Hi, next catalogue item: a five-servo take-out robot for injection presses, with one arm for the parts and one for the runner. Small moulding shops and technical colleges keep asking for one they can run and teach on before it goes onto a press. So it comes on its own wheeled stand, with a rest to set the parts down on, and later unbolts and goes onto a press of 250 to 480 t. We'd sell about 300 a year. It has to cost us under €12,000 to build, or these people won't buy.

Each arm needs at least 1,000 mm of vertical stroke and 600 mm in and out, and both travel at least 1,500 mm sideways. I want 1.7 m/s vertically and 0.9 m/s sideways. The part arm carries 10 kg including its tool, the runner arm a 2 kg sprue. Parts leave the mould standing upright and must be set down flat. The demo mould makes eight lids, 104 mm across, in two rows of four: 205 mm pitch, 162 mm between rows.

Customers have one 220 V single-phase socket, so 2.5 kW, plus shop air at 0.55 MPa. Nothing may stand or rise higher than 3.7 m, because of cranes and classroom ceilings. Robot and stand together stay under 1.5 t, which is what their forklifts lift. Our press adapter plates have eight M16 threads in two rows 216 mm apart, at 70 and 165 mm either side of the middle, and the robot has to fit those. Press signals go by Euromap 67. It will work inside a fence, but an emergency stop must never let an arm or the tool drop.

The designer's answer:

**What the cycle asks for**

The arms drop between the mould halves, take lids and sprue, rise, travel sideways and set the lids down flat. That makes five long motions: one shared traverse, and in-and-out and vertical for each arm. They take the five servos. Turning the tool has only two end positions, so it can be done without a sixth.

I estimate 50 kg for the product arm with its saddle and load, 40 kg for the runner arm, and 190 kg for all that rides on the beam. These masses still have to be weighed. The worst case is the carriage at its outer end with both arms fully forward.

**Two arms in one mould gap**

Both arms must enter the same gap. With one crosswise beam and an arm on each flank, they would hang in different planes. I use a frame of two steel tubes, 50.8 x 101.6, with both arms between them. The rails lie 292 mm apart and both arms stand in one line.

The arms share the rails and one rack, and come no nearer than 170 mm in work. Each has 700 mm of stroke, but only while the other stands clear. An ultrasonic switch halts both before they meet, and a urethane buffer stands between them.

**An arm that stays under 3.7 m**

A single-stage arm is simpler. At the bottom of its stroke its top cap must still stand clear of the lift drive and its end stop. That puts the cap 339 mm above the saddle's underside, which is itself 2,358 mm above the floor. With 1,100 mm of stroke it would rise to 3.80 m.

So the arm has two stages. The motor moves the upper one 550 mm, and a toothed belt looped round that stage moves the lower one twice as far. The highest point is then the runner arm's cable duct, at 3.34 m. The belt also saves a second lift motor on each arm. Both stages are 6063 extrusions, 80 x 60 and 70 x 50 with 4 mm walls. Screw bosses and a rib behind the rail come with the section.

**A beam that overhangs**

On a press the robot can only stand on its foot, so the beam is carried from one end. A welded box of 6.35 mm side plates reaches 1,227 mm out under it. The carriage centre goes to 1,828 mm, 601 mm past that nose.

The beam is a steel tube, 177.8 x 127 x 7.94. The 1.86 kN carriage bends it by FL³/3EI = 0.06 mm over the overhang. The forward arms twist it with about 1.3 kN m. Over the 601 mm beyond the nose that gives TL/GJ = 0.43 mrad, or 0.5 mm at the product arm, 1,135 mm out; the box below adds to this. An open-section beam would twist far more.

Two size 25 rails lie 144 mm apart. At rest, the rear one is pulled up with (1,330 − 1,860 x 0.072)/0.144 = 8.3 kN, shared by two blocks. The front blocks carry about 5.1 kN each, against a rating of 33 kN. I estimate that the drives at peak add up to 3 kN to a block, and load it sideways with about 3.3 kN.

**Five drives, checked one by one**

All motors run at 3,000 rpm; thrusts allow 5% loss, and peak is three times rated.

- Traverse: 750 W, 9:1, pinion radius 30 mm. It gives 1.05 m/s and 680 N. A 12:1 reducer would give only 0.79 m/s. The 2,040 N peak accelerates 190 kg at 10.7 m/s².
- In and out: 400 W, 5:1, radius 20 mm. It gives 1.26 m/s and 300 N, with 900 N at peak for about 50 kg.
- Vertical: 750 W, 10:1, 24-tooth pulley. The upper stage runs at 0.96 m/s and the tool at 1.92 m/s; 12:1 would miss the target with 1.6 m/s. Holding needs (9 + 2 x 19) x 9.81 = 461 N, and the drive gives 740 N.

A rack suits the crosswise axes because both pinions can run on it.

**Turning the lids flat**

A servo wrist would add a motor, a reducer and a drive. The cost aim decides for an air cylinder of 50 bore on a crank whose lever is never under 38 mm. Its weaker side gives 1,762 mm² x 0.55 MPa x 38 mm = 36.8 N m. With the tool upright, 10 kg at the cups, 128 mm from the pivot, asks for 12.6 N m at rest. With the swinging head itself I estimate 14.5 N m, and 29 N m when lifted at 1 g. Two screw-in shock absorbers end the swing, and set level and upright separately.

Eight 50 mm cups sit on the lid pattern, with one vacuum circuit for each row. On upright parts, at a friction of 0.5, they hold 8 x 66 x 0.5 = 264 N; 10 kg lifted at 1 g needs 196 N. The runner gripper presses with 125 N at its tips. At a friction of 0.2 its two faces hold 50 N, and a 2 kg sprue lifted at 1 g needs 39 N.

**A stand heavy enough, but not too heavy**

Two 177.8 mm square columns and a slanting brace stand on a platform of 2,608 x 1,528 mm. The six levelling feet enclose the whole travel of the carriage's centre. Both in-and-out drives at peak push with 1.8 kN. With the arms raised I estimate their centre of mass at 2.45 m, which makes a tipping moment of 4.4 kN m. The 19 mm steel deck weighs 577 kg and resists with 577 x 9.81 x 0.726 = 4.1 kN m; the platform's 193 kg of tube adds 1.4 kN m, which makes 5.5 kN m. A 25.4 mm plate would add 192 kg and take the total to 1,532 kg.

Four castors share the load unevenly. With the carriage above the columns, its worst place, I estimate that the castor nearest to them bears 550 kg. On an uneven floor one wheel can lift and leave three. The centre of mass then lies about 1,260 mm from the wheels at the far end, on a wheelbase of 2,046 mm, and the nearest castor bears up to 1,340 x 1,260/2,046 = 825 kg. Pinned for rolling, the carriage stands 1,563 mm out and leaves that castor about 690 kg. So the castors are rated at 1,000 kg each. Their 125 mm wheels are cast nylon, since polyurethane ones of that size carry only 550 kg. Soft floors need boards under them.

The drives don't hold the carriage and the saddles without power, so all three are pinned while the machine is rolled or lifted. A steel plate hangs from each over a hole in the beam or in the right-hand tube, and a 12 mm ball lock pin goes through both. A jolt of 1 g brings 1.86 kN to the carriage's pin and 3.0 kN to each of its plate's two M6 screws, about a third of what shears them. In work the pins stand in the stand's base.

The beam has one hole for the carriage's pin, with the carriage 1,563 mm out. That suits robot and stand together, but the robot alone hangs from two sleeves in its support, 381 and 832 mm out. I estimate 200 kg for its fixed part, centred 760 mm out. With the carriage pinned, the centre of mass would lie at (200 x 760 + 190 x 1,563)/390 = 1,151 mm, and the robot would tip. So for the move to a press the carriage must stand about 450 mm out, which brings the centre to 609 mm, and straps must tie it to the beam both ways. Crosswise I estimate the centre 215 mm in front of the beam's middle, but the sleeves end at 76 mm, and the carriage then stands over the inner one. Longer lifting bars, and slings that clear the carriage, still have to be worked out.

**What 300 a year allows**

That number pays for simple extrusion dies, not for moulds or die-casting tools. Frames are sawn tube and laser-cut S235, welded. Covers are bent DC01 sheet. Saddles and wrist are milled 6061, which keeps moving mass down. Pinions and pins are C45. Rail seats are separate strips, welded on and then ground, so that only narrow faces need accuracy. Motors, reducers, rails, racks, belts, chains and valves are bought.

**Wires, air and stopping**

One controller with all five drives rides behind the crosswise frame, so only mains, signals and air run along the beam. Five drag chains carry the lines: one on the traverse and two for each arm.

A stop opens two contactors in series and closes the lift brakes. Each holds 4 N m x 10 / 30.6 mm = 1.31 kN at the belt, against 461 N. Check valves lock the wrist cylinder, while vacuum and grip stay on.

Each lift belt turns on two back idlers, and an arm can fall if one of their posts breaks. At peak I estimate 3.3 kN on an idler, 26 mm from the motor plate, or 86 N m. A post on an M10 screw would lift off its foot at about 88 N m. So the screws are M12, in 3201 bearings. At 35 kN of preload the wider foot lifts only at 35 x (12.6² + 6.1²)/(4 x 12.6) = 136 N m, 1.6 times the peak.

**Building and servicing it**

Platform, stand and beam are welded first, and the rail seats ground. Then come rails, rack, carriage, crosswise frame and cabinet. Each arm is built and its belts tensioned on a bench, then lowered between the tubes. The arms' chains, the wrist and the tool follow. The traverse reducer lifts out upward with its pinion.

**Against the brief**

- Strokes: met, with 1,700, 700 and 1,100 mm. The two arms cannot use all 700 mm at once. With the tool upright, the stand's deck leaves the product arm about 1,060 mm of vertical stroke.
- Speeds: met by calculation, 1.92 m/s vertically and 1.05 m/s sideways.
- Loads of 10 kg and 2 kg: met by calculation up to 1 g, with the load centred on the tool. The lifts can accelerate harder than the upright wrist and the gripper can hold, so the controller must be set to cap both at 9.8 m/s².
- Lid pattern: met; eight cups at 205 mm pitch, in rows 162 mm apart.
- Setting lids down flat: to be tested. Both rows need 162 + 104 = 266 mm, and the rest's top is 280 mm wide, so all eight find room at once. The arm must set them down about 100 mm further forward than the model shows, in the middle of the top's length; where it is drawn, the two rearmost lids would reach 30 mm past the edge. Lids that hang open must be tried on it: their frames reach 88 mm below the cups, touch first and have to fold shut.
- 220 V, 2.5 kW: to be tested. The five motors add up to 3.05 kW, so they may not all run at full output together. The controller also has to limit the drives' joint draw to 2.3 kW; neither this limit nor the cap on acceleration is in the model yet. The limit leaves 0.2 kW for the 24 V supply but may slow the cycle.
- Air at 0.55 MPa: met; wrist and gripper are sized at it.
- Height: met on the stand, 3.34 m. On a press it is to be tested: the robot rises 1.76 m above its foot, so the foot may stand at most 1.94 m above the floor. Each buyer's press must be measured for that.
- Mass: 1,340 kg estimated, to be weighed.
- Adapter plate: met; eight M16 screws on the given pattern.
- Presses of 250 to 480 t: to be tested; the reach into each mould depends on the press.
- Stand that unbolts: met for the unbolting, but not yet for the move to a press; the supply station, air regulator and pendant cradle must be unscrewed from it and move to the press too. Before the robot is lifted off, the carriage must be strapped about 450 mm out; the lifting gear is still open.
- Rolling on its wheels: to be tested; by estimate no castor bears more than 825 kg, against a rating of 1,000 kg.
- Euromap 67: 50-pole socket fitted; signals to be tested.
- No drop in a stop: missed if a belt breaks. By calculation each brake holds at least 2.8 times its load, but it sits on the motor, so it cannot hold an arm whose belt has broken. Each arm needs a spring-applied clamp that locks its two stages together in a stop; if either belt breaks, the other then holds the arm. The clamp's force, its place between the stages and the line that releases it have to be worked out. With whole belts, the stop still has to be tested.
- 300 a year: the processes suit it.
- €12,000: not costed; the parts list has to be priced before release. The air wrist, passive second stage, shared rack and single controller serve it.

Other trade-offs: the traverse and the in-and-out drives have no holding brakes, racks and belts are open and rely on the fence, and the large sheet covers need their edges brushed by hand before painting. In teach mode the enabling switch replaces the fence's gate, so the open racks and belts stay a hazard until guards or a safe reduced speed are settled.

The model that follows doesn't have the stage clamps. It can't be released before they are in.

design.py (build123d, millimetres) builds the pieces and their assembly, and ends with product, the parts list, where each made piece names the folder of its shop programs. Part 1 of 5:

FILE: design.py
"""Five-servo take-out robot for injection presses, with product arm and runner arm, on its show stand."""

import math
from collections import defaultdict, namedtuple
from contextlib import contextmanager

from build123d import *


# Stock plate and sheet, in inch gauges
SHEET, TRAY_T, T3, T5, T6, T10, T13, T16, T19, T25 = 1.52, 1.9, 3.04, 4.76, 6.35, 9.53, 12.7, 15.88, 19.05, 25.4
RIGHT, LEFT, BACK, FRONT, UP, DOWN = (1, 0, 0), (-1, 0, 0), (0, 1, 0), (0, -1, 0), (0, 0, 1), (0, 0, -1)

# ISO metric threads: pitch, tap drill, clearance hole; head and key of the ISO 4762 cap screw
Thread = namedtuple("Thread", "pitch core clear head key")
METRIC = {3: Thread(0.5, 2.5, 3.4, 5.5, 2.5), 4: Thread(0.7, 3.3, 4.5, 7, 3), 5: Thread(0.8, 4.2, 5.5, 8.5, 4), 6: Thread(1, 5, 6.6, 10, 5),
          8: Thread(1.25, 6.8, 9, 13, 6), 10: Thread(1.5, 8.5, 11, 16, 8), 12: Thread(1.75, 10.2, 13.5, 18, 10), 16: Thread(2, 14, 17.5, 24, 14)}
CLINCH_HOLE, DOWEL_GRIP = 5.4, 0.02  # hole for an M4 clinch nut; holes for m6 dowels are reamed under by the grip
EDGE_BREAK = 0.5  # on the open edges of the large plates that a hand reaches
LEAD_IN = 0.3  # at the mouth of each reamed or bored hole; cut but not drawn
# A set of screws: thread, length, the way that the shanks point, and the seats of the heads.
# All that ride on the carriage go in with medium threadlocker
Screws = namedtuple("Screws", "d length way at kind", defaults=["Screw"])

# Profile guides to ISO 12090: rail width and height, screw, counterbore, block height, gap, width, length, hole pitches, thread and its depth, pitch of the rail's holes
Guide = namedtuple("Guide", "w h screw head sink top gap block_w block_l along across thread deep pitch")
GUIDE_15 = Guide(15, 15, 4, 7.5, 5.3, 24, 4.3, 47, 61.4, 30, 38, 5, 8.9, 60)
GUIDE_20 = Guide(20, 17.5, 5, 9.5, 8.5, 30, 4.6, 44, 77.5, 36, 32, 5, 6, 60)
GUIDE_25 = Guide(23, 22, 6, 11, 9, 36, 5.5, 48, 104.6, 50, 35, 6, 8, 60)
UPPER_GUIDE, LOWER_GUIDE = (guide._replace(pitch=80) for guide in (GUIDE_20, GUIDE_15))  # the arms' rails are drilled to order
SEAT_STOCK, SEAT_T, SHOULDER_H = 12.7, 7.5, 2.5  # seat strips as bought and as ground; rails and racks lie against the shoulder
DATUM_PIN_OUT = 8  # two pins in each carriage bear on the ground flanks of the blocks of one rail

# Servo motor and planetary reducer of one frame size
Drive = namedtuple("Drive", "square motor_l spigot motor_pcd motor_screw rotor_d reducer_l pilot pcd screw shaft_d shaft_l key key_l flange brake_l", defaults=[0, 0])
DRIVE_80 = Drive(80, 130, 70, 90, 5, 19, 85, 60, 70, 6, 20, 50, 6, 28)
DRIVE_60 = Drive(60, 110, 50, 70, 4, 14, 70, 40, 52, 5, 14, 44.5, 5, 25)
TRAVERSE_DRIVE = DRIVE_80._replace(pilot=80, pcd=100, flange=112)  # screwed on from above, and lifts out with its pinion
LIFT_DRIVE = DRIVE_80._replace(reducer_l=80, motor_l=92, brake_l=34)  # of the short series, which ends inside the motor cover
SHAFT_SHOULDER, SOCKET_H, SOCKET_BACK, REDUCER_FLANGE_T = 16, 15, (50, 14), 10
MODULE, BACKLASH, TRAVERSE_TEETH, CROSS_TEETH = 2, 0.15, 30, 20
TOOTH = math.pi * MODULE
RACK_HOLE_PITCH = 20 * TOOTH
Rack = namedtuple("Rack", "teeth bar hole screw length sink")
TRAVERSE_RACK, CROSS_RACK = Rack(293, 24, 13, 6, 25, 6.5), Rack(177, 20, 11, 5, 20, 6)
TRAVERSE_RATIO, CROSS_RATIO, LIFT_RATIO = 9, 5, 10
# A buffer takes 60 J in its squeeze. At full speed and load the traverse brings 105 J to two, a lift 60 J and a crosswise axis 42 J to one.
BUFFER_D, BUFFER_L, BUFFER_STUD, SQUEEZE = 40, 40, 8, 20
OVERRUN, TRAVERSE_OVERRUN, SWITCH_LAG = 10, 55, 3  # from the end of a stroke to its buffer, and to its limit switch; the traverse brakes in 51
SENSOR_D, SENSOR_L, ZONE_SENSOR_L, SENSOR_GAP, SENSOR_THREAD = 12, 45, 70, 1.5, {12: 1}

TRAVERSE_RANGE, MAIN_CROSS_RANGE, RUNNER_CROSS_RANGE, LIFT_RANGE = (-1435, 265), (-550, 150), (-605, 95), (-160, 390)
ARM_UP, OFF_REST = LIFT_RANGE[1], -500  # where the arm-up switch is made; where the arms are clear of the part rest

# Platform and stand; datum: the deck's top under the middle of the stand
PLATFORM_L, PLATFORM_W, PLATFORM_X, PLATFORM_Y = 2608, 1528, 773, -532
SKIRT_H, SKIRT_W, TUBE_WALL, THIN_WALL, TUBE_R = 152.4, 76.2, 4.76, 3.175, 9.5
DECK_INSET, DECK_SEAM, CROSS_MEMBER_X = 15, 812, (0, 812, 1575)
SKIRT_Y = [PLATFORM_Y + s * (PLATFORM_W - SKIRT_W) / 2 for s in (-1, 1)]
SKIRT_Z = -T19 - SKIRT_H
CASTOR_H, CASTOR_WHEEL, CASTOR_TRAIL, CASTOR_X, JACK_X = 176, 125, 45, (-250, 1796), (-404, 773, 1950)
DECK_Z = CASTOR_H + T13 - SKIRT_Z
BASE_L, BASE_W, BOLT_X, SPARE_HOLE_Y = 964, 434, 414, (-1192, -800, -735, -268)
COLUMN, COLUMN_H, COLUMN_X, TOP_L, TOP_W = 177.8, 1176, 207, 714, 360
FOOT_GUSSET, HEAD_GUSSET = 100, 55
BRACE_W, BRACE_H, BRACE_LEAN, BRACE_TOP_Y = 63.5, 38.1, 39, -145
BRACE_RISE = T19 + COLUMN_H - T10
BRACE_L = BRACE_RISE / math.cos(math.radians(BRACE_LEAN))
BRACE_FOOT_Y = BRACE_TOP_Y - BRACE_RISE * math.tan(math.radians(BRACE_LEAN))
HOOK_D, HOOK_REACH, HOOK_R, HOOK_TIP, HOOK_Y, HOOK_Z, COIL_R, COIL_CABLE = 12.7, 95, 26, 20, 40, 905, 133, 22
HOOK_PLATE, COIL_GAP, COIL_DROP = 50, 28, COIL_R - 20 - (COIL_CABLE + HOOK_D) / 2
CASTOR_SCREWS = Screws(8, 16, UP, [(x, y, -6) for x in (-52, 52) for y in (-40, 40)])
BASE_BOLTS = Screws(16, 40, DOWN, [(x, y, T19 + 3) for x in (-BOLT_X, BOLT_X) for y in (-187, 187)])
BRACE_BOLT = Screws(16, 30, DOWN, [(0, -1188, T10 + 3)])
STATION_W, STATION_D, STATION_Z, GLAND_L = 120, 74, (715, 975), 22
STATION_SCREWS = Screws(5, 10, FRONT, [(x - COLUMN_X, COLUMN / 2 + 4, sum(STATION_Z) / 2) for x in (-70, 70)])
STATION_GLANDS = [(x - COLUMN_X, (COLUMN + STATION_D) / 2, STATION_Z[1] + GLAND_L) for x in (-42, -14, 14, 42)]
STATION_FACE = COLUMN / 2 + STATION_D
STOP_BUTTON, RESET_BUTTON = ((x - COLUMN_X, STATION_FACE, 935) for x in (-24, 32))
PRESS_SOCKET, PRESS_SOCKET_Z = (82, 56, 29), 765  # Euromap 67: 50 poles in a housing of size 32 A
BREAKER_W, BREAKER_BODY, BREAKER_AT = 64, (40, 50, 60), Location(Plane((-COLUMN_X, STATION_FACE, 860), RIGHT, BACK))
BREAKER_SCREWS = Screws(4, 10, DOWN, [(x, 0, 4) for x in (-26, 26)])
REGULATOR_AT, REGULATOR_W, REGULATOR_H, REGULATOR_PORT = Pos(-COLUMN_X - 22, COLUMN / 2, 460), 50, 140, 86
REGULATOR_SCREWS = Screws(5, 10, FRONT, [(x, 3, REGULATOR_PORT + 32) for x in (-27, 27)])
PENDANT_W, PENDANT_D, PENDANT_H, CRADLE_WALL, CRADLE_AT = 150, 50, 240, 3, Pos(-COLUMN_X, COLUMN / 2, 150)
PENDANT_GLAND = (40, CRADLE_WALL + PENDANT_D / 2, PENDANT_H + GLAND_L)
CRADLE_SCREWS = Screws(5, 10, FRONT, [(x, CRADLE_WALL, -14) for x in (-50, 50)])

# Part rest
REST_X, REST_Y, PROFILE, REST_FOOT_L, REST_POST_L, REST_LIFT, REST_FEET = 1533, (-1085, -280), 45, 484, 380, 40, 220
REST_TOP_L, REST_TOP_X, ANGLE_LEG, ANGLE_HOLE, SLOT_LIP = 855, (-140, 140), 42, 26, 4
REST_SCREW = Screws(5, 20, DOWN, [(0, 0, REST_POST_L + T6)], "Countersunk screw")
COUNTERSINK = 2.24  # ISO 10642 head, in diameters

# Support; datum: the middle of the foot's underside
FOOT_Z = DECK_Z + T19 + COLUMN_H + T25
FOOT_L, FOOT_W, SUPPORT_H, SUPPORT_IN, KNEE_R, WEB_INSET = 430, 270, 452, 139.7, 80, 7
HEEL, TOE, KNEE, CHIN, NOSE, NAPE = (-203, T19), (207, T19), (262, 165), (1205, 382), (1227, SUPPORT_H), (-88, SUPPORT_H)
SLEEVE_D, SLEEVE_AT = 57.15, [(381, 386), (832, 386)]
RIB_H, RIB_X, DRAIN_X = 170, (40, 290, 600), (-150, 150)
FOOT_BOLTS = Screws(16, 30, DOWN, [(x, y, T19 / 2) for x in (-165, -70, 70, 165) for y in (-108, 108)], "Low screw")  # sunk flush; on a press they go into its adapter plate

# Traverse beam; datum: the top of the tube above the stand
BEAM_W, BEAM_H, BEAM_FROM, BEAM_TO, CAP_L, CAP_LAP, CAP_SLANT = 177.8, 127, -185, 2140, 201, 20, 20
BEAM_WALL, BEAM_R = 7.94, 12  # the open tube keeps its shape under the overhung carriage
BEAM_Z = FOOT_Z + SUPPORT_H + BEAM_H
TRAVERSE_GAUGE, TRAVERSE_RAIL_L, TRAVERSE_RAIL_X = 144, 2220, 978
BEAM_SEAT_X, FRONT_SEAT_W, REAR_SEAT_W = (-137, 1008, 2093), 31.75, 66.675  # each strip in two lengths that fit the mill
CARRIAGE_X, CARRIAGE_UNDER = 1563, SEAT_T + GUIDE_25.top
TRAVERSE_PITCH_Y, SENSOR_X = 119, 66
TRAVERSE_RACK_X = CARRIAGE_X + TRAVERSE_RANGE[0] - SENSOR_X - SWITCH_LAG  # a limit switch runs off each end of the rack
ZONE_CAM_X, ZONE_CAM_W = (1130, 1850), 19.05  # under the zone switch while the arms are outside the press
STOP_L, STOP_W, STOP_Z, STOP_CLEAR = 38.1, 88, 22, TRAVERSE_OVERRUN + SQUEEZE + 2
STOP_BUFFERS = [(0, s * (BUFFER_D + 1) / 2, STOP_Z) for s in (-1, 1)]
STOP_SCREWS = Screws(10, 50, DOWN, [(STOP_L / 2, y, T13 + STOP_L) for y in (-33, 33)])
CHAIN_H, CHAIN_WALL, CHAIN_PITCH, CHAIN_EYE, CHAIN_END, LUG_L, LUG_T = 42, 1.6, 40, 29, 12, 30, 4
# Links of a drag chain: depth of the notch between two links, width of the crossbars, depth of the pivot's recess
Links = namedtuple("Links", "notch bar pivot")
OPEN_LINKS, LAPPED_LINKS = Links(13, 24, CHAIN_WALL), Links(1.5, 32, 0.5)
# A drag chain: its bend, the lengths and end brackets of its two runs, and how far the moving run sags toward the bend
Chain = namedtuple("Chain", "radius width fixed moving ends links sag", defaults=[OPEN_LINKS, 0])
TRAVERSE_CHAIN, TRAVERSE_LOOP_X, TRAVERSE_LANE = Chain(75, 75, 800, 187, ("lug", "lug")), 1920, 242
BEAM_TRAY_FROM, BEAM_TRAY_L, BEAM_TRAY_GAP, BEAM_TRAY_BACK, BEAM_TRAY_SLOT = -80, 1089, 2, 292, 10  # two like lengths; the chain lies on the second
BEAM_TRAY_AT = [Pos(BEAM_TRAY_FROM + BEAM_TRAY_L / 2 + k * (BEAM_TRAY_L + BEAM_TRAY_GAP), 0) for k in range(2)]
BEAM_TRAY_Z = CARRIAGE_UNDER - 2 * TRAVERSE_CHAIN.radius - CHAIN_H
BEAM_TRAY_SCREWS = Screws(5, 8, FRONT, [(320 * (k - 1.5), BEAM_W / 2 + TRAY_T, -75) for k in range(4)], "Button screw")
CAP_SCREWS = Screws(5, 8, DOWN, [(-CAP_LAP / 2, y, SHEET) for y in (-55, 0, 55)], "Button screw")
CAP_AT = [Pos(BEAM_FROM, 0, 0) * Rot(0, 0, 180), Pos(BEAM_TO, 0, 0)]

# Traverse carriage and crosswise frame; datum: the plate's top, midway between the tubes, above the beam's middle
PLATE_Z, PLATE_Y = BEAM_Z + CARRIAGE_UNDER + T16, (-100, 440)
CROSS_X, CROSS_W, CROSS_H, CROSS_R, CROSS_Y = 146, 50.8, 101.6, 6.35, (-1361, 195)
FRAME_X = CROSS_X + CROSS_W / 2
CROSS_RAIL_L, CROSS_RAIL_Y, LEFT_SEAT_W, RIGHT_SEAT_W = 1320, -685, 25.4, 63.5
CROSS_SEAT_L = 1280  # the mill's travel less a cutter
CROSS_SEAT_Y = [CROSS_RAIL_Y + s * CROSS_SEAT_L / 2 for s in (-1, 1)]
CROSS_PITCH_X = 103.5
ROOT_W, ROOT_H, ROOT_L, ROOT_Y = 38.1, 15.875, 250, 65
ROOT_AT = [Pos(s * (CROSS_X - CROSS_W / 2 - ROOT_W / 2), ROOT_Y, 0) for s in (-1, 1)]
ROOT_SCREWS = Screws(8, 30, DOWN, [(0, y, ROOT_H) for y in (-65, 40, 108)])
ROOT_DOWELS = Screws(10, 28, DOWN, [(0, y, 14) for y in (-30, 74)], "Dowel")
TRAVERSE_BLOCK_AT = [Pos(x, y, -T16 - GUIDE_25.top) for x in (-130, 130) for y in (-TRAVERSE_GAUGE / 2, TRAVERSE_GAUGE / 2)]
TRAVERSE_DRIVE_AT = Pos(0, TRAVERSE_PITCH_Y + MODULE * TRAVERSE_TEETH / 2, 0) * Rot(0, 0, 180)
TRAVERSE_SENSORS = [(x, TRAVERSE_PITCH_Y - 18, SEAT_T + TRAVERSE_RACK.bar + SENSOR_GAP - CARRIAGE_UNDER - T16) for x in (-SENSOR_X, SENSOR_X)]
ZONE_SENSOR = (-SENSOR_X, 0, T6 + SENSOR_GAP - CARRIAGE_UNDER - T16)
STRIKER_L, STRIKER_W, STRIKER_H = 50.8, 82, 34.925  # under the plate, so that the buffers are met full face
STRIKER_AT = [Rot(0, 0, turn) * Pos(FRAME_X + STOP_CLEAR - TRAVERSE_OVERRUN - BUFFER_L - STRIKER_L / 2, 0, -T16) for turn in (180, 0)]
STRIKER_SCREWS = Screws(8, 25, DOWN, [(x, y, T16 - 8.5) for x in (-14, 14) for y in (-24, 24)])
STRIKER_DOWEL = Screws(10, 28, DOWN, [(0, 0, 14)], "Dowel")
END_PLATE_Y = CROSS_Y[0] - T10
END_SCREWS = Screws(6, 20, BACK, [(x, END_PLATE_Y - T10, CROSS_H / 2 + z) for x in (-16, 16) for z in (-41, 41)])
CROSS_STOP_X, CROSS_STOP_Z, POST_D = -6, 30, 38.1
TRAY_X, TRAY_Y, TRAY_Z, TRAY_WALL = -361, (-1300, 330), 5, 93
TRAY_SCREWS = Screws(5, 8, RIGHT, [(-FRAME_X - TRAY_T, -1250 + 280 * k, 30) for k in range(6)], "Button screw")
BOX_X = (TRAY_X + TRAY_T, -FRAME_X - 3)
BOX_OUTLINE = [(-170, 9), (-170, 228), (-145, 250), (336, 250), (400, 222), (400, 82), (335, 9)]
BOX_SCREWS = Screws(4, 8, RIGHT, [(TRAY_X, y, 70) for y in (-140, 80, 300)], "Button screw")
SHELF_X, SHELF_Y, SHELF_Z = -348, (-70, 190), 60
SHELF_SCREWS = Screws(5, 8, RIGHT, [(-FRAME_X - T3, y, SHELF_Z + 22) for y in (-50, 60, 170)], "Button screw")
BOARD_L, BOARD_W, BOARD_T, STANDOFF = 140, 90, 1.6, 10
BOARD_AT = Pos(-268, 72, SHELF_Z + STANDOFF)
BOARD_PLUGS = {"24 V": (-11, 20), "contactors": (4, 20), "valves": (4, -20), "controller": (20, 0),
               "safety inputs": (37, 18), "operator": (37, -20), "safety outputs": (54, 22), "press": (54, -16)}
BOARD_SCREWS = Screws(3, 6, DOWN, [(x, y, BOARD_T) for x in (-65, 0, 65) for y in (-40, 40)])
CABINET_Y, CABINET_H, CABINET_LIP = (206, 436), 335, 20
CABINET_SCREWS = Screws(5, 10, DOWN, [(s * (FRAME_X - 13), y, TRAY_T) for s in (-1, 1) for y in (342, 396)], "Button screw")
LID_SCREWS = Screws(4, 8, FRONT, [(s * (FRAME_X - 13), CABINET_Y[1] + SHEET, z) for s in (-1, 1) for z in (45, 175, 305)], "Button screw")
SUPPLY_HOLE, WIRE_Z, SOCKET_X, SOCKET_Z = (106, TRAVERSE_LANE), 170, -102, ((6, 46), (62, 88), (155, 211))
# Windows of the cabinet, which plugs pass and split grommets close: outer face, width, height, wall, height of the membrane
Entry = namedtuple("Entry", "plane w h wall rise")
ENTRIES = {"Supply": Entry(Plane((*SUPPLY_HOLE, 0)), 60, 60, T16, 11), "Drive": Entry(Plane((SOCKET_X + 6, CABINET_Y[0], 138), RIGHT, FRONT), 30, 175, TRAY_T, 0),
           "Board": Entry(Plane((-FRAME_X, 357, WIRE_Z + 6), FRONT, LEFT), 72, 62, TRAY_T, 0), "Loom": Entry(Plane((-FRAME_X, 269, 49), FRONT, LEFT), 88, 86, TRAY_T, 0)}
# Earth points on bare metal, one wire to each: three in the carriage plate, and one in each of cabinet, lid and stand
EARTH_AT = [Pos(76, 424, 0), Pos(140, 285, 0) * Rot(0, 0, 180), Pos(2, 376, 0)]
CABINET_EARTH_AT = Location(Plane((FRAME_X - TRAY_T, EARTH_AT[1].position.Y, 36), UP, LEFT))
LID_EARTH_AT = Location(Plane((EARTH_AT[2].position.X, CABINET_Y[1], 60), RIGHT, FRONT))
STAND_EARTH_AT = Location(Plane((28 - COLUMN_X, COLUMN / 2, STATION_Z[0] - 55), UP, BACK))
SERRATED_T, RING_T, BARREL = 0.6, 0.8, (9, 0, 14)  # lock washer, ring terminal and the mouth of its barrel
# Bought units with two screw ears: length, width, height, place, and how far the ears lie off the middle
Unit = namedtuple("Unit", "l w h at ears", defaults=[0])
UNITS = {"Servo controller": Unit(126, 160, 250, Pos(-10, 286, 0) * Rot(0, 0, 90), -55), "Mains filter": Unit(45, 56, 75, Pos(112, 398, 0)),
         **{f"Contactor-{k}": Unit(45, 60, 88, Pos(x, 398, 0)) for k, x in ((1, 38), (2, -36))},
         "Power supply": Unit(40, 64, 105, Pos(-110, 398, 0)), "Braking resistor": Unit(30, 60, 100, Pos(108, 325, 0)),
         "Valve island": Unit(124, 76, 62, Pos(-266, -25, SHELF_Z)), "Safety relay": Unit(100, 45, 100, Pos(-250, 160, SHELF_Z))}
UNIT_EAR, UNIT_EAR_T = 14, 3

# Arm; datum: the lower stage's axis, level with the underside of the carriage deck. The runner arm faces the other way.
ARM_X, ARM_Z, MAIN_Y, RUNNER_Y = -30, CROSS_H + SEAT_T + GUIDE_20.top, -585, -360
LOWER_W, LOWER_D, LOWER_Z, PORT_IN = 70, 50, (-1048, 52), 6
UPPER_W, UPPER_D, UPPER_Z = 80, 60, (-530, 486)
UPPER_MID = sum(UPPER_Z) / 2
UPPER_Y = -LOWER_D / 2 - GUIDE_15.top - UPPER_D / 2
MAST_Y = UPPER_Y - UPPER_D / 2 - GUIDE_20.top
MAST_FRONT, MAST_Z = MAST_Y - T16, (-135, 200)
ARM_RAIL_L, LOWER_RAIL_Z, MAST_BLOCK_Z, STAGE_BLOCK_Z = 960, -448, (-60, 140), (-494, -199)
ARM_DECK_X, ARM_DECK_Y = (-140, 203), (-190, 65)
DECK_BLOCK_AT = [Pos(s * CROSS_X - ARM_X, y, -GUIDE_20.top) * Rot(0, 0, 90) for s, y in ((-1, -150), (1, -150), (-1, -58), (1, 23))]
CROSS_DRIVE_AT = Pos(CROSS_PITCH_X - MODULE * CROSS_TEETH / 2 - ARM_X, 25, T16)
CROSS_SENSOR = (CROSS_PITCH_X + 14 - ARM_X, -118, CROSS_RACK.bar + SENSOR_GAP - GUIDE_20.top)
CROSS_RACK_Y = MAIN_Y + MAIN_CROSS_RANGE[0] + CROSS_SENSOR[1] - SWITCH_LAG  # each arm's limit switch runs off its own end of the rack
LIFT_SENSOR_Z = UPPER_MID - ARM_RAIL_L / 2 + ARM_UP - SENSOR_D / 2 - SWITCH_LAG  # the rail's end has left the whole face when the arm is up
LIFT_SENSOR = (-7, MAST_Y + GUIDE_20.top - GUIDE_20.h - SENSOR_GAP, LIFT_SENSOR_Z)  # beside the rail's counterbores
CHEEK_X, CHEEK_BACK, CHEEK_TONGUE = 92, -10, (-100, -46)  # the lift motor's plate, whose tongue passes through the deck
BELT_X, BELT_Y, BELT_W, BELT_T, BELT_PITCH, BELT_TOOTH = 66, -121, 30, 2.2, 8, 3.4  # HTD 8M
PULLEY_TEETH, PULLEY_R, PULLEY_Y, PULLEY_Z, IDLER_R = 24, 29.9, -52, 93, 50  # steel cords ask for idlers of 100 on the belt's back
WRAP = PULLEY_R + BELT_T + IDLER_R
LIFT_DRIVE_AT = Location(Plane((CHEEK_X + T13, PULLEY_Y, PULLEY_Z), FRONT, RIGHT))
BACK_IDLERS = [(CHEEK_X, BELT_Y + IDLER_R, PULLEY_Z + s * WRAP) for s in (-1, 1)]
Bearing = namedtuple("Bearing", "bore d w groove")  # in an M7 seat, between a shoulder and a circlip in its groove
BEARING_3200, BEARING_3201, BEARING_GRIP = Bearing(10, 30, 14.3, 31.4), Bearing(12, 32, 15.9, 33.7), 0.012
CLIP_T, CLIP_GROOVE_W = 1.2, 1.3  # DIN 472
Idler = namedtuple("Idler", "name pin screw start end rim bearing")
LOOP_X, LOOP_W, LOOP_T, LOOP_PITCH, LOOP_TOOTH, LOOP_CORD, LOOP_LENGTH = -62, 20, 1.6, 5, 2.1, 0.57, 2000  # HTD 5M
LOOP_R = 28  # the teeth ask for a roller of 50 or more
LOOP_ROOT, LOOP_BACK = LOOP_R + LOOP_TOOTH, LOOP_R + LOOP_TOOTH + LOOP_T
LOOP_SPAN = LOOP_LENGTH / 2 - math.pi * (LOOP_ROOT + LOOP_CORD)
BACK_IDLER, LOOP_IDLER = Idler("Back", 32.5, 45, 9, 43, IDLER_R, BEARING_3201), Idler("Loop", 19, 30, 1, 26, LOOP_R + 4.5, BEARING_3200)
LOOP_END, HANGER_X, HANGER_W, HANGER_L, HANGER_TIP, HANGER_TOP = (UPPER_Z[1] - UPPER_Z[0] - LOOP_SPAN) / 2, -75.5, 38.1, 72, -43, 10
LOOP_GROOVE = [LOOP_X - HANGER_X + s * (LOOP_W / 2 + 0.25) for s in (-1, 1)]
ANCHOR_W, ANCHOR_D, CLAMP_L, BELT_END = 50.8, 25.4, 77, 12
TAKE_UP = 5  # gap over each belt anchor and idler hanger: two screws draw the belt tight, and set screws then lock the gap
LIFT_BUFFER, STOP_LUG = (BELT_X, -70, 0), (46, 38, 44)  # on each stage cap, and the lug that it meets
LUG_AT = [Pos(CHEEK_X, LIFT_BUFFER[1], z + end + s * (BUFFER_L + OVERRUN + STOP_LUG[2] / 2)) for z, end, s in zip(UPPER_Z, reversed(LIFT_RANGE), (1, -1))]
MAST_CLAMP_Z, STAGE_CLAMP_Z, LOOP_CLAMP_W, LOOP_CLAMP_L, LOOP_CHANNEL, DRIVER_L = 50, -45, 42, 48, 24, 80
COVER_X, COVER_TOP, COVER_SKIRT, STAY_SCREW_Z = (106, 315), 213, 44, 112
STAY_W, STAY_FOOT = 20, 52
STAY_AT = [Pos(CROSS_X - ARM_X, y, 0) * Rot(0, 0, turn) for y, turn in zip(ARM_DECK_Y, (0, 180))]
DUCT, DUCT_WALL, DUCT_GAP, DUCT_Z, TUBE_HOLE_Z = 31.75, 1.6, 14, (-1312, 20), (-1000, -150)
DUCT_X, DUCT_AIR_Z, DUCT_LEAD_Z, TUBE_HOLE, LEAD_HOLE = (LOWER_W + DUCT) / 2 + DUCT_GAP, -1103, -1285, 25, 12.5
RUNNER_DUCT_Z = (-1040, 200)
# The arm's signal cable leaves the duct by its right wall and plugs into the wrist's harness: M12 connector to IEC 61076-2-101
DUCT_PLUG_LEAD_Z, WRIST_SOCKET_AT = -1124, Location(Plane((DUCT_X + DUCT / 2, 0, -1222), UP, RIGHT))
SOCKET_COLLAR, SOCKET_COLLAR_T, SOCKET_TAIL, SOCKET_THREAD, PLUG_D, PLUG_GLAND = 17, 3, 6, (10, 18), 15, (42, 0, 36)
MAST_DOWELS = Screws(6, 28, FRONT, [(x, MAST_Y, T16 / 2) for x in (-70, 8)], "Dowel")
CHEEK_DOWELS = Screws(6, 28, BACK, [(CHEEK_X + T13 / 2, MAST_FRONT, z) for z in (88, 152)], "Dowel")
DOWEL_SLOT = 8  # the mast takes the second dowel of each pair in a slot that points at the first
MAST_SCREWS = Screws(6, 30, FRONT, [(x, MAST_Y, T16 / 2) for x in (-34, -16, 26)])
CHEEK_FRONT_SCREWS = Screws(6, 30, BACK, [(CHEEK_X + T13 / 2, MAST_FRONT, z) for z in (55, 120, 185)])
CHEEK_FOOT_SCREWS = Screws(6, 30, UP, [(CHEEK_X + T13 / 2, y, 0) for y in (-122, -24)])
LUG_SCREWS = Screws(6, 25, LEFT, [(T13, y, z) for y in (-11, 11) for z in (-15, 15)])
LUG_DOWEL = Screws(10, 28, LEFT, [(T13, 0, 0)], "Dowel")
SADDLE_STOP, SADDLE_STOP_AT, SADDLE_BUFFER = (44, 30, 70), Pos(-CROSS_X - ARM_X, 63, T16), (0, 0, 23)  # where the two arms meet
SADDLE_STOP_SCREWS = Screws(8, 30, UP, [(x, -SADDLE_STOP[1] / 2, -T16) for x in (-13, 13)])
# Locks for rolling, and for lifting robot and stand together: plates on the carriage and on both saddles hang over holes in the beam and in the right tube.
# A pin goes through both; in work the pins stand in the stand's base
LOCK_DROP, LOCK_HOLE, LOCK_Y, LOCK_PIN_D, LOCK_PIN_L = 68.5, 13, -60, 12, 38
LOCK_PARK, LOCK_PARK_HOLE = [(x, 150) for x in (-40, 0, 40)], 15
CARRIAGE_LOCK_AT, SADDLE_LOCK_AT = Pos(105, PLATE_Y[0], -T16), Pos(ARM_DECK_X[1], LOCK_Y, 0) * Rot(0, 0, 90)
LOCK_SCREWS = Screws(6, 20, BACK, [(x, -T5, T16 / 2) for x in (-25, 25)])
COVER_SCREWS = [Screws(4, 8, way, [(x, y, T16 / 2) for x in (112, 176)], "Button screw") for way, y in ((BACK, ARM_DECK_Y[0] - SHEET), (FRONT, ARM_DECK_Y[1] + SHEET))]
STAY_SCREW = Screws(4, 8, BACK, [(0, -SHEET, STAY_SCREW_Z)], "Button screw")
STAY_FOOT_SCREWS = Screws(5, 16, DOWN, [(0, y, T16 + T5) for y in (25, 43)])
LOOP_CLAMP_HOLES = [(x, z) for x in (-16, 16) for z in (-17, 17)]
MAST_CLAMP_SCREWS = Screws(4, 55, BACK, [(LOOP_X + x, MAST_FRONT, MAST_CLAMP_Z + z) for x, z in LOOP_CLAMP_HOLES])
STAGE_CLAMP_SCREWS = Screws(4, 40, FRONT, [(LOOP_X + x, -14.5, STAGE_CLAMP_Z + z) for x, z in LOOP_CLAMP_HOLES])
DRIVER_SCREWS = Screws(5, 60, RIGHT, [(LOOP_X - LOOP_CLAMP_W / 2, PORT_IN - LOWER_D / 2, STAGE_CLAMP_Z + z) for z in (-33, -8, 8, 33)])  # 450 N of shear each at peak thrust
DUCT_SCREWS = Screws(4, 20, LEFT, [(LOWER_W / 2 + DUCT_GAP + DUCT_WALL, 0, z) for z in (-1020, -520, -220)])
# At the top of the upper stage, from its end face; the bottom is the same, upside down
STAGE_CAP_SCREWS = Screws(6, 25, DOWN, [(s * (UPPER_W / 2 - PORT_IN), UPPER_Y + t * (UPPER_D / 2 - PORT_IN), T13) for s in (-1, 1) for t in (-1, 1)])
ANCHOR_SCREWS = Screws(6, 35, DOWN, [(BELT_X + x, BELT_Y + 7, T13) for x in (-10, 10)])
JACK_SCREWS = Screws(6, 16, DOWN, [(x, y, 16 - TAKE_UP) for x, y in ((BELT_X, BELT_Y + ANCHOR_D - 5), (LOOP_X - 16, UPPER_Y), (LOOP_X + 14, UPPER_Y))], "Set screw")
HANGER_SCREWS = Screws(5, 30, DOWN, [(LOOP_X, UPPER_Y + y, T13) for y in (-11, 11)])
CLAMP_SCREWS = Screws(4, 35, FRONT, [(BELT_X + x, BELT_Y + ANCHOR_D, -CLAMP_L / 2 + z) for x in (-21, 21) for z in (-24, 24)])

# Chains of the arms
LIFT_CHAIN, LIFT_LOOP_Z = Chain(100, 45, 225, 460, ("eyes", "eyes")), 390
Lane = namedtuple("Lane", "x loop chain")
MAIN_LANE = Lane(-246, -1035, Chain(100, 60, 215, 355, ("lug", "eyes"), LAPPED_LINKS))
RUNNER_LANE = Lane(-318, -830, Chain(90, 60, 200, 360, ("lug", "lug"), LAPPED_LINKS, 20))
MOUTH_X, MOUTH_TOP, MOUTH_R = (RUNNER_LANE.x - 31, MAIN_LANE.x + 33), 45, 6  # where the cables leave the valve box
BRACKET_TOP, BRACKET_FOOT_X, BRACKET_EDGE, BRACKET_ARCH = 250, (-138, -94), -298, (-170, 132)
BRACKET_SCREWS = Screws(6, 16, DOWN, [(x, 0, T16 + T5) for x in (-127, -105)])

# Wrist and tool; datum: the lower stage's bottom face
HEAD_W, HEAD_Y, WRIST_IN, BRIDGE_D, BRIDGE_H = 87, (-42, 46), 33.5, 57.15, 11
PIVOT_Y, PIVOT_Z, CRANK, TOOL_DROP, HANG_Z, PIN_D, PIN_PLAY, BUSH_D = -38, -257, 38, 41, -40, 12, 0.03, 14
BORE, CYLINDER, CYLINDER_Z, CYLINDER_HOLES, ROD_D, ROD_OUT, CYLINDER_THREAD = 50, 65.5, (-177, -52), 46.5, 16, 8, 16  # ISO 21287, 50 x 80
STROKE = 80  # the swing takes twice the crank, so the piston stops 2 short of each cap
ROD_Z, ROD_END_L, EAR_X = CYLINDER_Z[0] - ROD_OUT - STROKE / 2 + CRANK, 48, 16.5
CYLINDER_PORTS = [(0, CYLINDER / 2 + 16, z) for z in (CYLINDER_Z[1] - 8.2, CYLINDER_Z[0] + 8.2)]
CYLINDER_SCREWS = Screws(8, 25, DOWN, [(s * CYLINDER_HOLES / 2, t * CYLINDER_HOLES / 2, CYLINDER_Z[1] + 14) for s in (-1, 1) for t in (-1, 1)])
FLIP_L, FLIP_Y = 104, (-70, 34)
TOOL_Z = PIVOT_Z - TOOL_DROP
# Two shock absorbers end the swing. The flip plate stops on their noses: one is screwed in to set the tool level, the other to set it upright
DAMPER_D, DAMPER_L, DAMPER_STROKE, DAMPER_ARM, DAMPER_THREAD = 14, 70, 12, 58, {14: 1.5}
DAMPER_BLOCK, DAMPER_SEAT = (27, 44, 25), 18
DAMPER_X = -WRIST_IN - T10 - DAMPER_BLOCK[0] / 2
DAMPER_AT = {"level": Pos(DAMPER_X, PIVOT_Y + DAMPER_ARM, TOOL_Z + T13), "upright": Pos(DAMPER_X, PIVOT_Y - TOOL_DROP + T13, PIVOT_Z + DAMPER_ARM) * Rot(-90, 0, 0)}
DAMPER_SCREWS = Screws(6, 35, RIGHT, [(-DAMPER_BLOCK[0] / 2, y, DAMPER_SEAT + DAMPER_BLOCK[2] / 2) for y in (-15, 15)])
BAR_W, BAR_H, CROSS_BAR_L, LONG_BAR_L, CUP_X, CUP_PITCH, CUP_D, CUP_Z, LID_D = 32, 16, 288, 750, 81, 205, 50, -385, 104
CUP_Y = [CUP_PITCH * (k - 1.5) for k in range(4)]
TEE_Z, FITTING_L = TOOL_Z + 10, 14
HEAD_SCREWS = Screws(6, 20, UP, [(s * (LOWER_W / 2 - PORT_IN), t * (LOWER_D / 2 - PORT_IN), 6.5 - T13) for s in (-1, 1) for t in (-1, 1)])
WRIST_SCREWS = Screws(5, 20, DOWN, [(s * (WRIST_IN + T10 / 2), y, 0) for s in (-1, 1) for y in (-32, 36)])
BRIDGE_SCREWS = Screws(5, 20, LEFT, [(WRIST_IN + T10, y, -T13 - BRIDGE_H / 2) for y in (-20, 8)])
EAR_SCREWS = Screws(6, 20, UP, [(0, y, TOOL_Z + 6.5) for y in (-58, 11)])
TOOL_SCREWS = Screws(6, 25, UP, [(x, 0, TOOL_Z - BAR_H) for x in (-43, 43)])
TOOL_DOWELS = Screws(5, 20, DOWN, [(x, 0, TOOL_Z + 12) for x in (-31, 31)], "Dowel")
CRANK_PIN = Screws(10, 60, RIGHT, [(-30, PIVOT_Y + CRANK, PIVOT_Z + CRANK)], "Dowel")
BAR_SCREWS = Screws(5, 30, DOWN, [(s * 5, s * 5, TOOL_Z) for s in (-1, 1)])
ADAPTER_W, ADAPTER_H, GRIPPER_H, GRIPPER_BARREL, JAW_L, JAW_OPEN = 88.9, 50.8, 180, 105, 50, 30
JAW_TEETH, JAW_PITCH, JAW_TOOTH = 7, 4, 1.6
GRIPPER_Z = -T13 - ADAPTER_H
JAW_PIVOT = (12, 0, GRIPPER_Z - GRIPPER_H + 14)
GRIPPER_PORTS = [(0, 34, GRIPPER_Z - z) for z in (30, 55)]
GRIP_SWITCH = (-35, 0, GRIPPER_Z - 52)  # it makes only with a sprue between the jaws
GRIPPER_SCREWS = Screws(5, 12, UP, [(x, y, GRIPPER_Z - 5) for x in (-16, 16) for y in (-26, 26)])

# Cables and tubes
Lead, Corner = namedtuple("Lead", "d finish"), namedtuple("Corner", "body at radius", defaults=[0])
MAINS, PRESS_CABLE, AIR_HOSE, PANEL_WIRE = Lead(14, "black rubber"), Lead(11, "black rubber"), Lead(10, "black plastic"), Lead(7, "grey plastic")
MOTOR_CABLE, ENCODER_CABLE, SENSOR_CABLE, CONTROL_CABLE = Lead(7.5, "black rubber"), Lead(6.5, "dark grey plastic"), Lead(4, "black rubber"), Lead(6, "grey plastic")
AIR_TUBE, VACUUM_TUBE, EARTH_WIRE, BELT_CORD = Lead(6, "#d8552a plastic"), Lead(6, "white plastic"), Lead(3.5, "#9bbf30 plastic"), Lead(1, "steel")
SIGNAL_CABLE, PENDANT_CABLE = Lead(9, "black rubber"), Lead(7, "black rubber")
LOOM_PITCH, LOOM_X, LOOM_R, LOOM_SIDE = 8.5, 11, 23.5, -120
SLACK_LOOP, SLACK_R = [(-262, 62, 34), (-200, 48, 34)], 38  # the runner arm's motor cables hang in a loop between its chain and its saddle
LOOM_Z = TRAY_Z + CHAIN_H / 2 + 2 * MAIN_LANE.chain.radius - ARM_Z
GAP_DROP = 12
GAP_SENSOR = (-10, (BUFFER_L - SQUEEZE) / 2, LOOM_Z - GAP_DROP - T16)  # in the product arm's saddle stop: it halts both arms before they meet

STAND, SUPPORT, BEAM, CARRIAGE = Pos(0, 0, DECK_Z), Pos(0, 0, FOOT_Z), Pos(0, 0, BEAM_Z), Pos(CARRIAGE_X, 0, PLATE_Z)


# ---------------------------------------------------------------- places and hole patterns
def spot(place, point):
    return (place * Pos(point)).position


def heading(place, way):
    return spot(place, way) - place.position


def facing(point, way):
    """A place at the point whose z runs along the way."""
    return Location(Plane(origin=point, z_dir=way))


def at(places, screws):
    """The same screws at other places."""
    places = places if isinstance(places, list) else [places]
    return screws._replace(way=tuple(heading(places[0], screws.way)), at=[tuple(spot(place, p)) for place in places for p in screws.at])


def opposite(screws):
    """The same screws from the other side, left for right."""
    (a, b, c) = screws.way
    return screws._replace(way=(-a, b, c), at=[(-x, y, z) for x, y, z in screws.at])


def singly(screws):
    return [screws._replace(at=[p]) for p in screws.at]


def rail_screws(guide, length):
    count = length // guide.pitch
    return Screws(guide.screw, 20 if guide.screw == 6 else 16, DOWN, [(guide.pitch * (k - (count - 1) / 2), 0, guide.h - guide.sink) for k in range(count)])


def block_screws(guide, grip, length, kind="Screw"):
    return Screws(guide.thread, length, DOWN, [(s * guide.along / 2, t * guide.across / 2, guide.top + grip) for s in (-1, 1) for t in (-1, 1)], kind)


def datum_pin(guide, flank):
    d, length = 6, 20
    return Screws(d, length, DOWN, [(0, flank * (guide.block_w + d) / 2, guide.top + length - DATUM_PIN_OUT)], "Dowel")


def rack_screws(rack):
    count = round(rack.teeth * TOOTH / RACK_HOLE_PITCH)
    return Screws(rack.screw, rack.length, DOWN, [(rack.teeth * TOOTH / 2 + RACK_HOLE_PITCH * (k - (count - 1) / 2), -rack.hole, rack.bar - rack.sink) for k in range(count)])


def corners(circle, z):
    return [(s * circle / 8 ** 0.5, t * circle / 8 ** 0.5, z) for s in (-1, 1) for t in (-1, 1)]


def reducer_screws(drive, plate):
    if drive.flange:
        return at(Rot(0, 0, 45), Screws(drive.screw, 25, DOWN, corners(drive.pcd, REDUCER_FLANGE_T)))
    return Screws(drive.screw, 25, UP, corners(drive.pcd, -plate))


def motor_screws(drive):
    return Screws(drive.motor_screw, 16, DOWN, corners(drive.motor_pcd, drive.reducer_l + 8))


def unit_screws(unit):
    return Screws(4, 10, DOWN, [(s * (unit.l / 2 + 8), unit.ears, UNIT_EAR_T) for s in (-1, 1)])


def chain_screws(chain, end):
    """The two screws of a chain's fixed (0) or moving (1) end."""
    side, length = (-1, 1)[end], (chain.fixed, chain.moving)[end]
    if chain.ends[end] == "lug":
        return Screws(5, 16, (0, side, 0), [(-length - LUG_L / 2, side * (chain.radius + CHAIN_H / 2 - LUG_T) + end * chain.sag, z) for z in (-20, 20)])
    return Screws(5, chain.width + 5, DOWN, [(CHAIN_END - length, side * chain.radius + y, chain.width / 2) for y in (-CHAIN_EYE, CHAIN_EYE)])


def chain_slope(chain):
    """The angle, in radians, at which the sagging run enters the bend."""
    return 2 * math.atan(chain.sag / chain.moving)


def upright(y, z):
    """An upright rail or block that faces forward."""
    return Location(Plane((0, y, z), UP, FRONT))


def lane_at(lane):
    """A crosswise chain in its tray."""
    return Location(Plane((lane.x, lane.loop, TRAY_Z + CHAIN_H / 2 + lane.chain.radius), FRONT, LEFT))


def lane_screws(lane):
    """The moving end's screws come from above through a lug, or from the arm's side through eyes."""
    screws = at(lane_at(lane), chain_screws(lane.chain, 1))
    if lane.chain.ends[1] == "lug":
        return at(Pos(0, 0, LUG_T + T5), screws._replace(way=DOWN))
    return at(Pos(lane.chain.width, 0, 0), screws._replace(way=LEFT))


TRAVERSE_RAIL_AT = [Pos(TRAVERSE_RAIL_X, s * TRAVERSE_GAUGE / 2, SEAT_T) for s in (-1, 1)]
TRAVERSE_RACK_AT = Pos(TRAVERSE_RACK_X, TRAVERSE_PITCH_Y, SEAT_T)
TRAVERSE_CHAIN_AT = Location(Plane((TRAVERSE_LOOP_X, TRAVERSE_LANE, (BEAM_TRAY_Z + CARRIAGE_UNDER) / 2), RIGHT, FRONT))
TOW_SCREWS = at(CARRIAGE.inverse() * BEAM * TRAVERSE_CHAIN_AT, chain_screws(TRAVERSE_CHAIN, 1))
CROSS_RAIL_AT = [Pos(s * CROSS_X, CROSS_RAIL_Y, CROSS_H + SEAT_T) * Rot(0, 0, 90) for s in (-1, 1)]
CROSS_RACK_AT = Pos(CROSS_PITCH_X, CROSS_RACK_Y, CROSS_H + SEAT_T) * Rot(0, 0, 90)
UPPER_RAIL_AT, LOWER_RAIL_AT = upright(UPPER_Y - UPPER_D / 2, UPPER_MID), upright(-LOWER_D / 2, LOWER_RAIL_Z)
MAST_BLOCK_AT, STAGE_BLOCK_AT = [upright(UPPER_Y - UPPER_D / 2, z) for z in MAST_BLOCK_Z], [upright(-LOWER_D / 2, z) for z in STAGE_BLOCK_Z]
LIFT_CHAIN_AT = Location(Plane((-LIFT_CHAIN.radius, (LOWER_D + LIFT_CHAIN.width) / 2, LIFT_LOOP_Z), UP, BACK))
UPPER_WALL, LOWER_WALL = 4, 4
EARTH_SCREWS, STAND_EARTH = (at(places, Screws(5, 10, DOWN, [(0, 0, SERRATED_T + RING_T)])) for places in (EARTH_AT, STAND_EARTH_AT))
CABINET_EARTH, LID_EARTH = (at(place, Screws(5, 10, UP, [(0, 0, -t)], "Button screw")) for place, t in ((CABINET_EARTH_AT, TRAY_T), (LID_EARTH_AT, SHEET)))
SHELF_UNIT_SCREWS = [at(unit.at, unit_screws(unit)) for unit in UNITS.values() if unit.at.position.Z > 0]
PLATE_BLOCK_SCREWS = at(TRAVERSE_BLOCK_AT, block_screws(GUIDE_25, T16 - 6.5, 16))
DECK_BLOCK_SCREWS = at(DECK_BLOCK_AT, block_screws(GUIDE_20, T16, 22, "Washer screw"))
MAST_BLOCK_SCREWS = at(MAST_BLOCK_AT, block_screws(GUIDE_20, T16, 22, "Washer screw"))
STAGE_BLOCK_SCREWS = at(STAGE_BLOCK_AT, block_screws(GUIDE_15, UPPER_WALL, 12))
PLATE_PINS, DECK_PINS, MAST_PINS = at(TRAVERSE_BLOCK_AT[1::2], datum_pin(GUIDE_25, 1)), at(DECK_BLOCK_AT[1::2], datum_pin(GUIDE_20, 1)), at(MAST_BLOCK_AT, datum_pin(GUIDE_20, -1))
POST_L = MAIN_Y + MAIN_CROSS_RANGE[0] + MAST_FRONT - OVERRUN - BUFFER_L - END_PLATE_Y
REAR_STOP_AT = Pos(CROSS_STOP_X, RUNNER_Y + RUNNER_CROSS_RANGE[1] - MAST_FRONT + OVERRUN + BUFFER_L, 0)
REAR_STOP_H = 50
REAR_STOP_SCREWS = Screws(8, 65, DOWN, [(0, y, REAR_STOP_H) for y in (26, 44)])


# ---------------------------------------------------------------- features
def top(z):
    return Plane.XY.offset(z)


def side(x):
    return Plane.YZ.offset(x)


def front(y):
    """Sketches in x and z, and extrudes toward the viewer."""
    return Plane.XZ.offset(-y)


def outline(points):
    """A sketch through corners (u, v) or (u, v, radius)."""
    with BuildSketch(mode=Mode.PRIVATE) as sketch:
        with BuildLine():
            Polyline(*[p[:2] for p in points], close=True)
        make_face()
        for u, v, radius in [p for p in points if len(p) == 3 and p[2]]:
            fillet(sketch.vertices().sort_by_distance((u, v, 0))[0], radius)
    return sketch.sketch


def rectangle(u0, u1, v0, v1, radius=0):
    return [(u0, v0, radius), (u1, v0, radius), (u1, v1, radius), (u0, v1, radius)]


def centred(length, width, radius=0):
    return rectangle(-length / 2, length / 2, -width / 2, width / 2, radius)


def slab(plane, points, thickness, mode=Mode.ADD):
    extrude(plane * outline(points), amount=thickness, dir=plane.z_dir, mode=mode)


def block(x0, x1, y0, y1, z0, z1, mode=Mode.ADD):
    with Locations(((x0 + x1) / 2, (y0 + y1) / 2, (z0 + z1) / 2)):
        Box(abs(x1 - x0), abs(y1 - y0), abs(z1 - z0), mode=mode)


def tube(plane, width, height, wall, radius, length):
    slab(plane, centred(width, height, radius), length)
    slab(plane, centred(width - 2 * wall, height - 2 * wall, max(radius - wall, 0)), length, Mode.SUBTRACT)


def turned(profile, place=Pos(), mode=Mode.ADD):
    """Revolves corners (radius, z) about the z of the place."""
    revolve(place * (Plane.XZ * outline(profile)), Axis(place.position, heading(place, UP)), mode=mode)


def bore(points, way, d, depth, start=0, mode=Mode.SUBTRACT):
    with Locations(*[facing(Vector(p) + Vector(way) * start, way) for p in points]):
        Cylinder(d / 2, depth - start, align=(Align.CENTER, Align.CENTER, Align.MIN), mode=mode)


def boss(points, way, d, height, start=0):
    bore(points, way, d, height, start, Mode.ADD)


def hexagon(plane, flats, height, mode=Mode.ADD):
    slab(plane, [(flats / 3 ** 0.5 * math.cos(k * math.pi / 3), flats / 3 ** 0.5 * math.sin(k * math.pi / 3)) for k in range(6)], height, mode)


def clear(*sets):
    for screws in sets:
        bore(screws.at, screws.way, METRIC[screws.d].clear, screws.length)


def counterbore(screws, depth=12):
    clear(screws)
    bore(screws.at, screws.way, METRIC[screws.d].head + 1, 0, -depth)


def tap_through(*sets):
    for screws in sets:
        bore(screws.at, screws.way, screws.d, screws.length + 12)


def clinch_holes(*sets):
    for screws in sets:
        bore(screws.at, screws.way, CLINCH_HOLE, screws.length)


def tap_blind(*sets):
    for screws in sets:
        thread = METRIC[screws.d]
        bore(screws.at, screws.way, screws.d, screws.length + 2 * thread.pitch)
        bore(screws.at, screws.way, thread.core, screws.length + 5 * thread.pitch)


def ream_through(*sets, grip=DOWEL_GRIP):
    for pins in sets:
        bore(pins.at, pins.way, pins.d - grip, pins.length + 25, -12)


def ream_blind(pins, grip=DOWEL_GRIP):
    """The pin stops where the reamed length ends, short of the drill's point."""
    r, drill, end = (pins.d - grip) / 2, pins.d / 2 - 0.1, pins.length
    for point in pins.at:
        turned([(0, 0), (r, 0), (r, end), (drill, end), (drill, end + 0.5), (0, end + 0.5 + 0.6 * drill)], facing(point, pins.way), Mode.SUBTRACT)


def slots(plane, points, length, width, depth, angle=0):
    with BuildSketch(plane, mode=Mode.PRIVATE) as sketch:
        with Locations(*points):
            SlotOverall(length, width, rotation=angle)
    extrude(sketch.sketch, amount=depth, both=True, mode=Mode.SUBTRACT)


def window(entry, grow, z0, z1, mode=Mode.ADD):
    """The outline of a cable entry, grown all round, between two heights over its outer face."""
    with BuildSketch(entry.plane.offset(z0), mode=Mode.PRIVATE) as sketch:
        if entry.w == entry.h:
            Circle(entry.w / 2 + grow)
        else:
            RectangleRounded(entry.w + 2 * grow, entry.h + 2 * grow, 8 + grow)
    extrude(sketch.sketch, amount=z1 - z0, dir=entry.plane.z_dir, mode=mode)


def fold(plane, start, end, angle, t, radius=None):
    """Bends sheet along the edge from start to end (the metal lies on its left), upward if the angle is positive.
    Gives the flange's plane: its origin at the edge's end, x back along the edge, y away from the bend."""
    a, b, radius = plane.from_local_coords(start), plane.from_local_coords(end), radius or t
    along = (a - b).normalized()
    axis = Axis(b + plane.z_dir * (t + radius if angle > 0 else -radius), along if angle > 0 else -along)
    revolve(Face(Wire.make_polygon([a, b, b + plane.z_dir * t, a + plane.z_dir * t])), axis, abs(angle))
    swing = Axis((0, 0, 0), axis.direction)
    return Plane(axis.position + (b - axis.position).rotate(swing, abs(angle)), along, plane.z_dir.rotate(swing, abs(angle)))


def flange(plane, start, end, angle, t, length, radius=None):
    """A plain flange as wide as its bend."""
    leg = fold(plane, start, end, angle, t, radius)
    slab(leg, rectangle(0, math.dist(start, end), 0, length), t)
    return leg

def strip(origin, across, path, width, t, radius=None):
    """Sheet of one width, bent along a path of corners. Its thickness lies toward across x the way of the path."""
    radius, across = radius or t, Vector(across)
    ways = [Vector(b) - Vector(a) for a, b in zip(path, path[1:])]
    turns = [math.degrees(math.atan2(a.cross(b).dot(across), a.dot(b))) for a, b in zip(ways, ways[1:])]
    setback = [0, *[(radius + t * (turn > 0)) * math.tan(math.radians(abs(turn) / 2)) for turn in turns], 0]
    flats = [way.length - a - b for way, a, b in zip(ways, setback, setback[1:])]
    plane = Plane(Vector(origin) + Vector(path[0]), across, across.cross(ways[0]))
    slab(plane, rectangle(0, width, 0, flats[0]), t)
    for turn, before, length in zip(turns, flats, flats[1:]):
        plane = flange(plane, (width, before), (0, before), turn, t, length, radius)


# ---------------------------------------------------------------- platform, stand and part rest
def skirt_tube(length, mitred=True):
    tube(side(-length / 2), SKIRT_W, SKIRT_H, TUBE_WALL, TUBE_R, length)
    if mitred:
        half, w = length / 2, SKIRT_W
        slab(top(-SKIRT_H), [(-half - w / 2, -w), (half + w / 2, -w), (half - 1.5 * w, w), (1.5 * w - half, w)], 2 * SKIRT_H, Mode.INTERSECT)


def make_long_skirt():
    with BuildPart() as skirt:
        skirt_tube(PLATFORM_L)
        bore([(x - PLATFORM_X, 0, -SKIRT_H / 2) for x in JACK_X], UP, 18, 10)  # room for the levelling screws
    return skirt.part


def make_short_skirt():
    with BuildPart() as skirt:
        skirt_tube(PLATFORM_W)
    return skirt.part


def make_cross_member():
    with BuildPart() as member:
        skirt_tube(PLATFORM_W - 2 * SKIRT_W, mitred=False)
        bore([(0, 0, -SKIRT_H / 2)], UP, 9, 10)  # vent
    return member.part


def break_edges(*ways):
    """Chamfers the outline of the faces that look these ways."""
    chamfer([edge for way in ways for edge in faces().sort_by(Axis((0, 0, 0), way))[-1].outer_wire().edges()], EDGE_BREAK)


def deck_plate(x0, x1):
    reach = PLATFORM_W / 2 - DECK_INSET
    slab(top(-T19), rectangle(x0, x1, PLATFORM_Y - reach, PLATFORM_Y + reach, 3), T19)
    break_edges(UP)


def make_left_deck():
    with BuildPart() as deck:
        deck_plate(PLATFORM_X - PLATFORM_L / 2 + DECK_INSET, DECK_SEAM - 1.5)
        tap_through(BASE_BOLTS, BRACE_BOLT)
        bore([(x, y, 0) for x in (-BOLT_X, BOLT_X) for y in SPARE_HOLE_Y], DOWN, BASE_BOLTS.d, T19)  # further places for a stand
    return deck.part


def make_right_deck():
    with BuildPart() as deck:
        deck_plate(DECK_SEAM + 1.5, PLATFORM_X + PLATFORM_L / 2 - DECK_INSET)
    return deck.part


def make_castor_pad():
    with BuildPart() as pad:
        slab(top(0), centred(140, 110, 6), T13)
        tap_through(CASTOR_SCREWS)
    return pad.part


def make_jack_pad():
    with BuildPart() as pad:
        slab(top(0), centred(70, 46, 5), T19)
        bore([(0, 0, 0)], UP, 16, T19)
    return pad.part
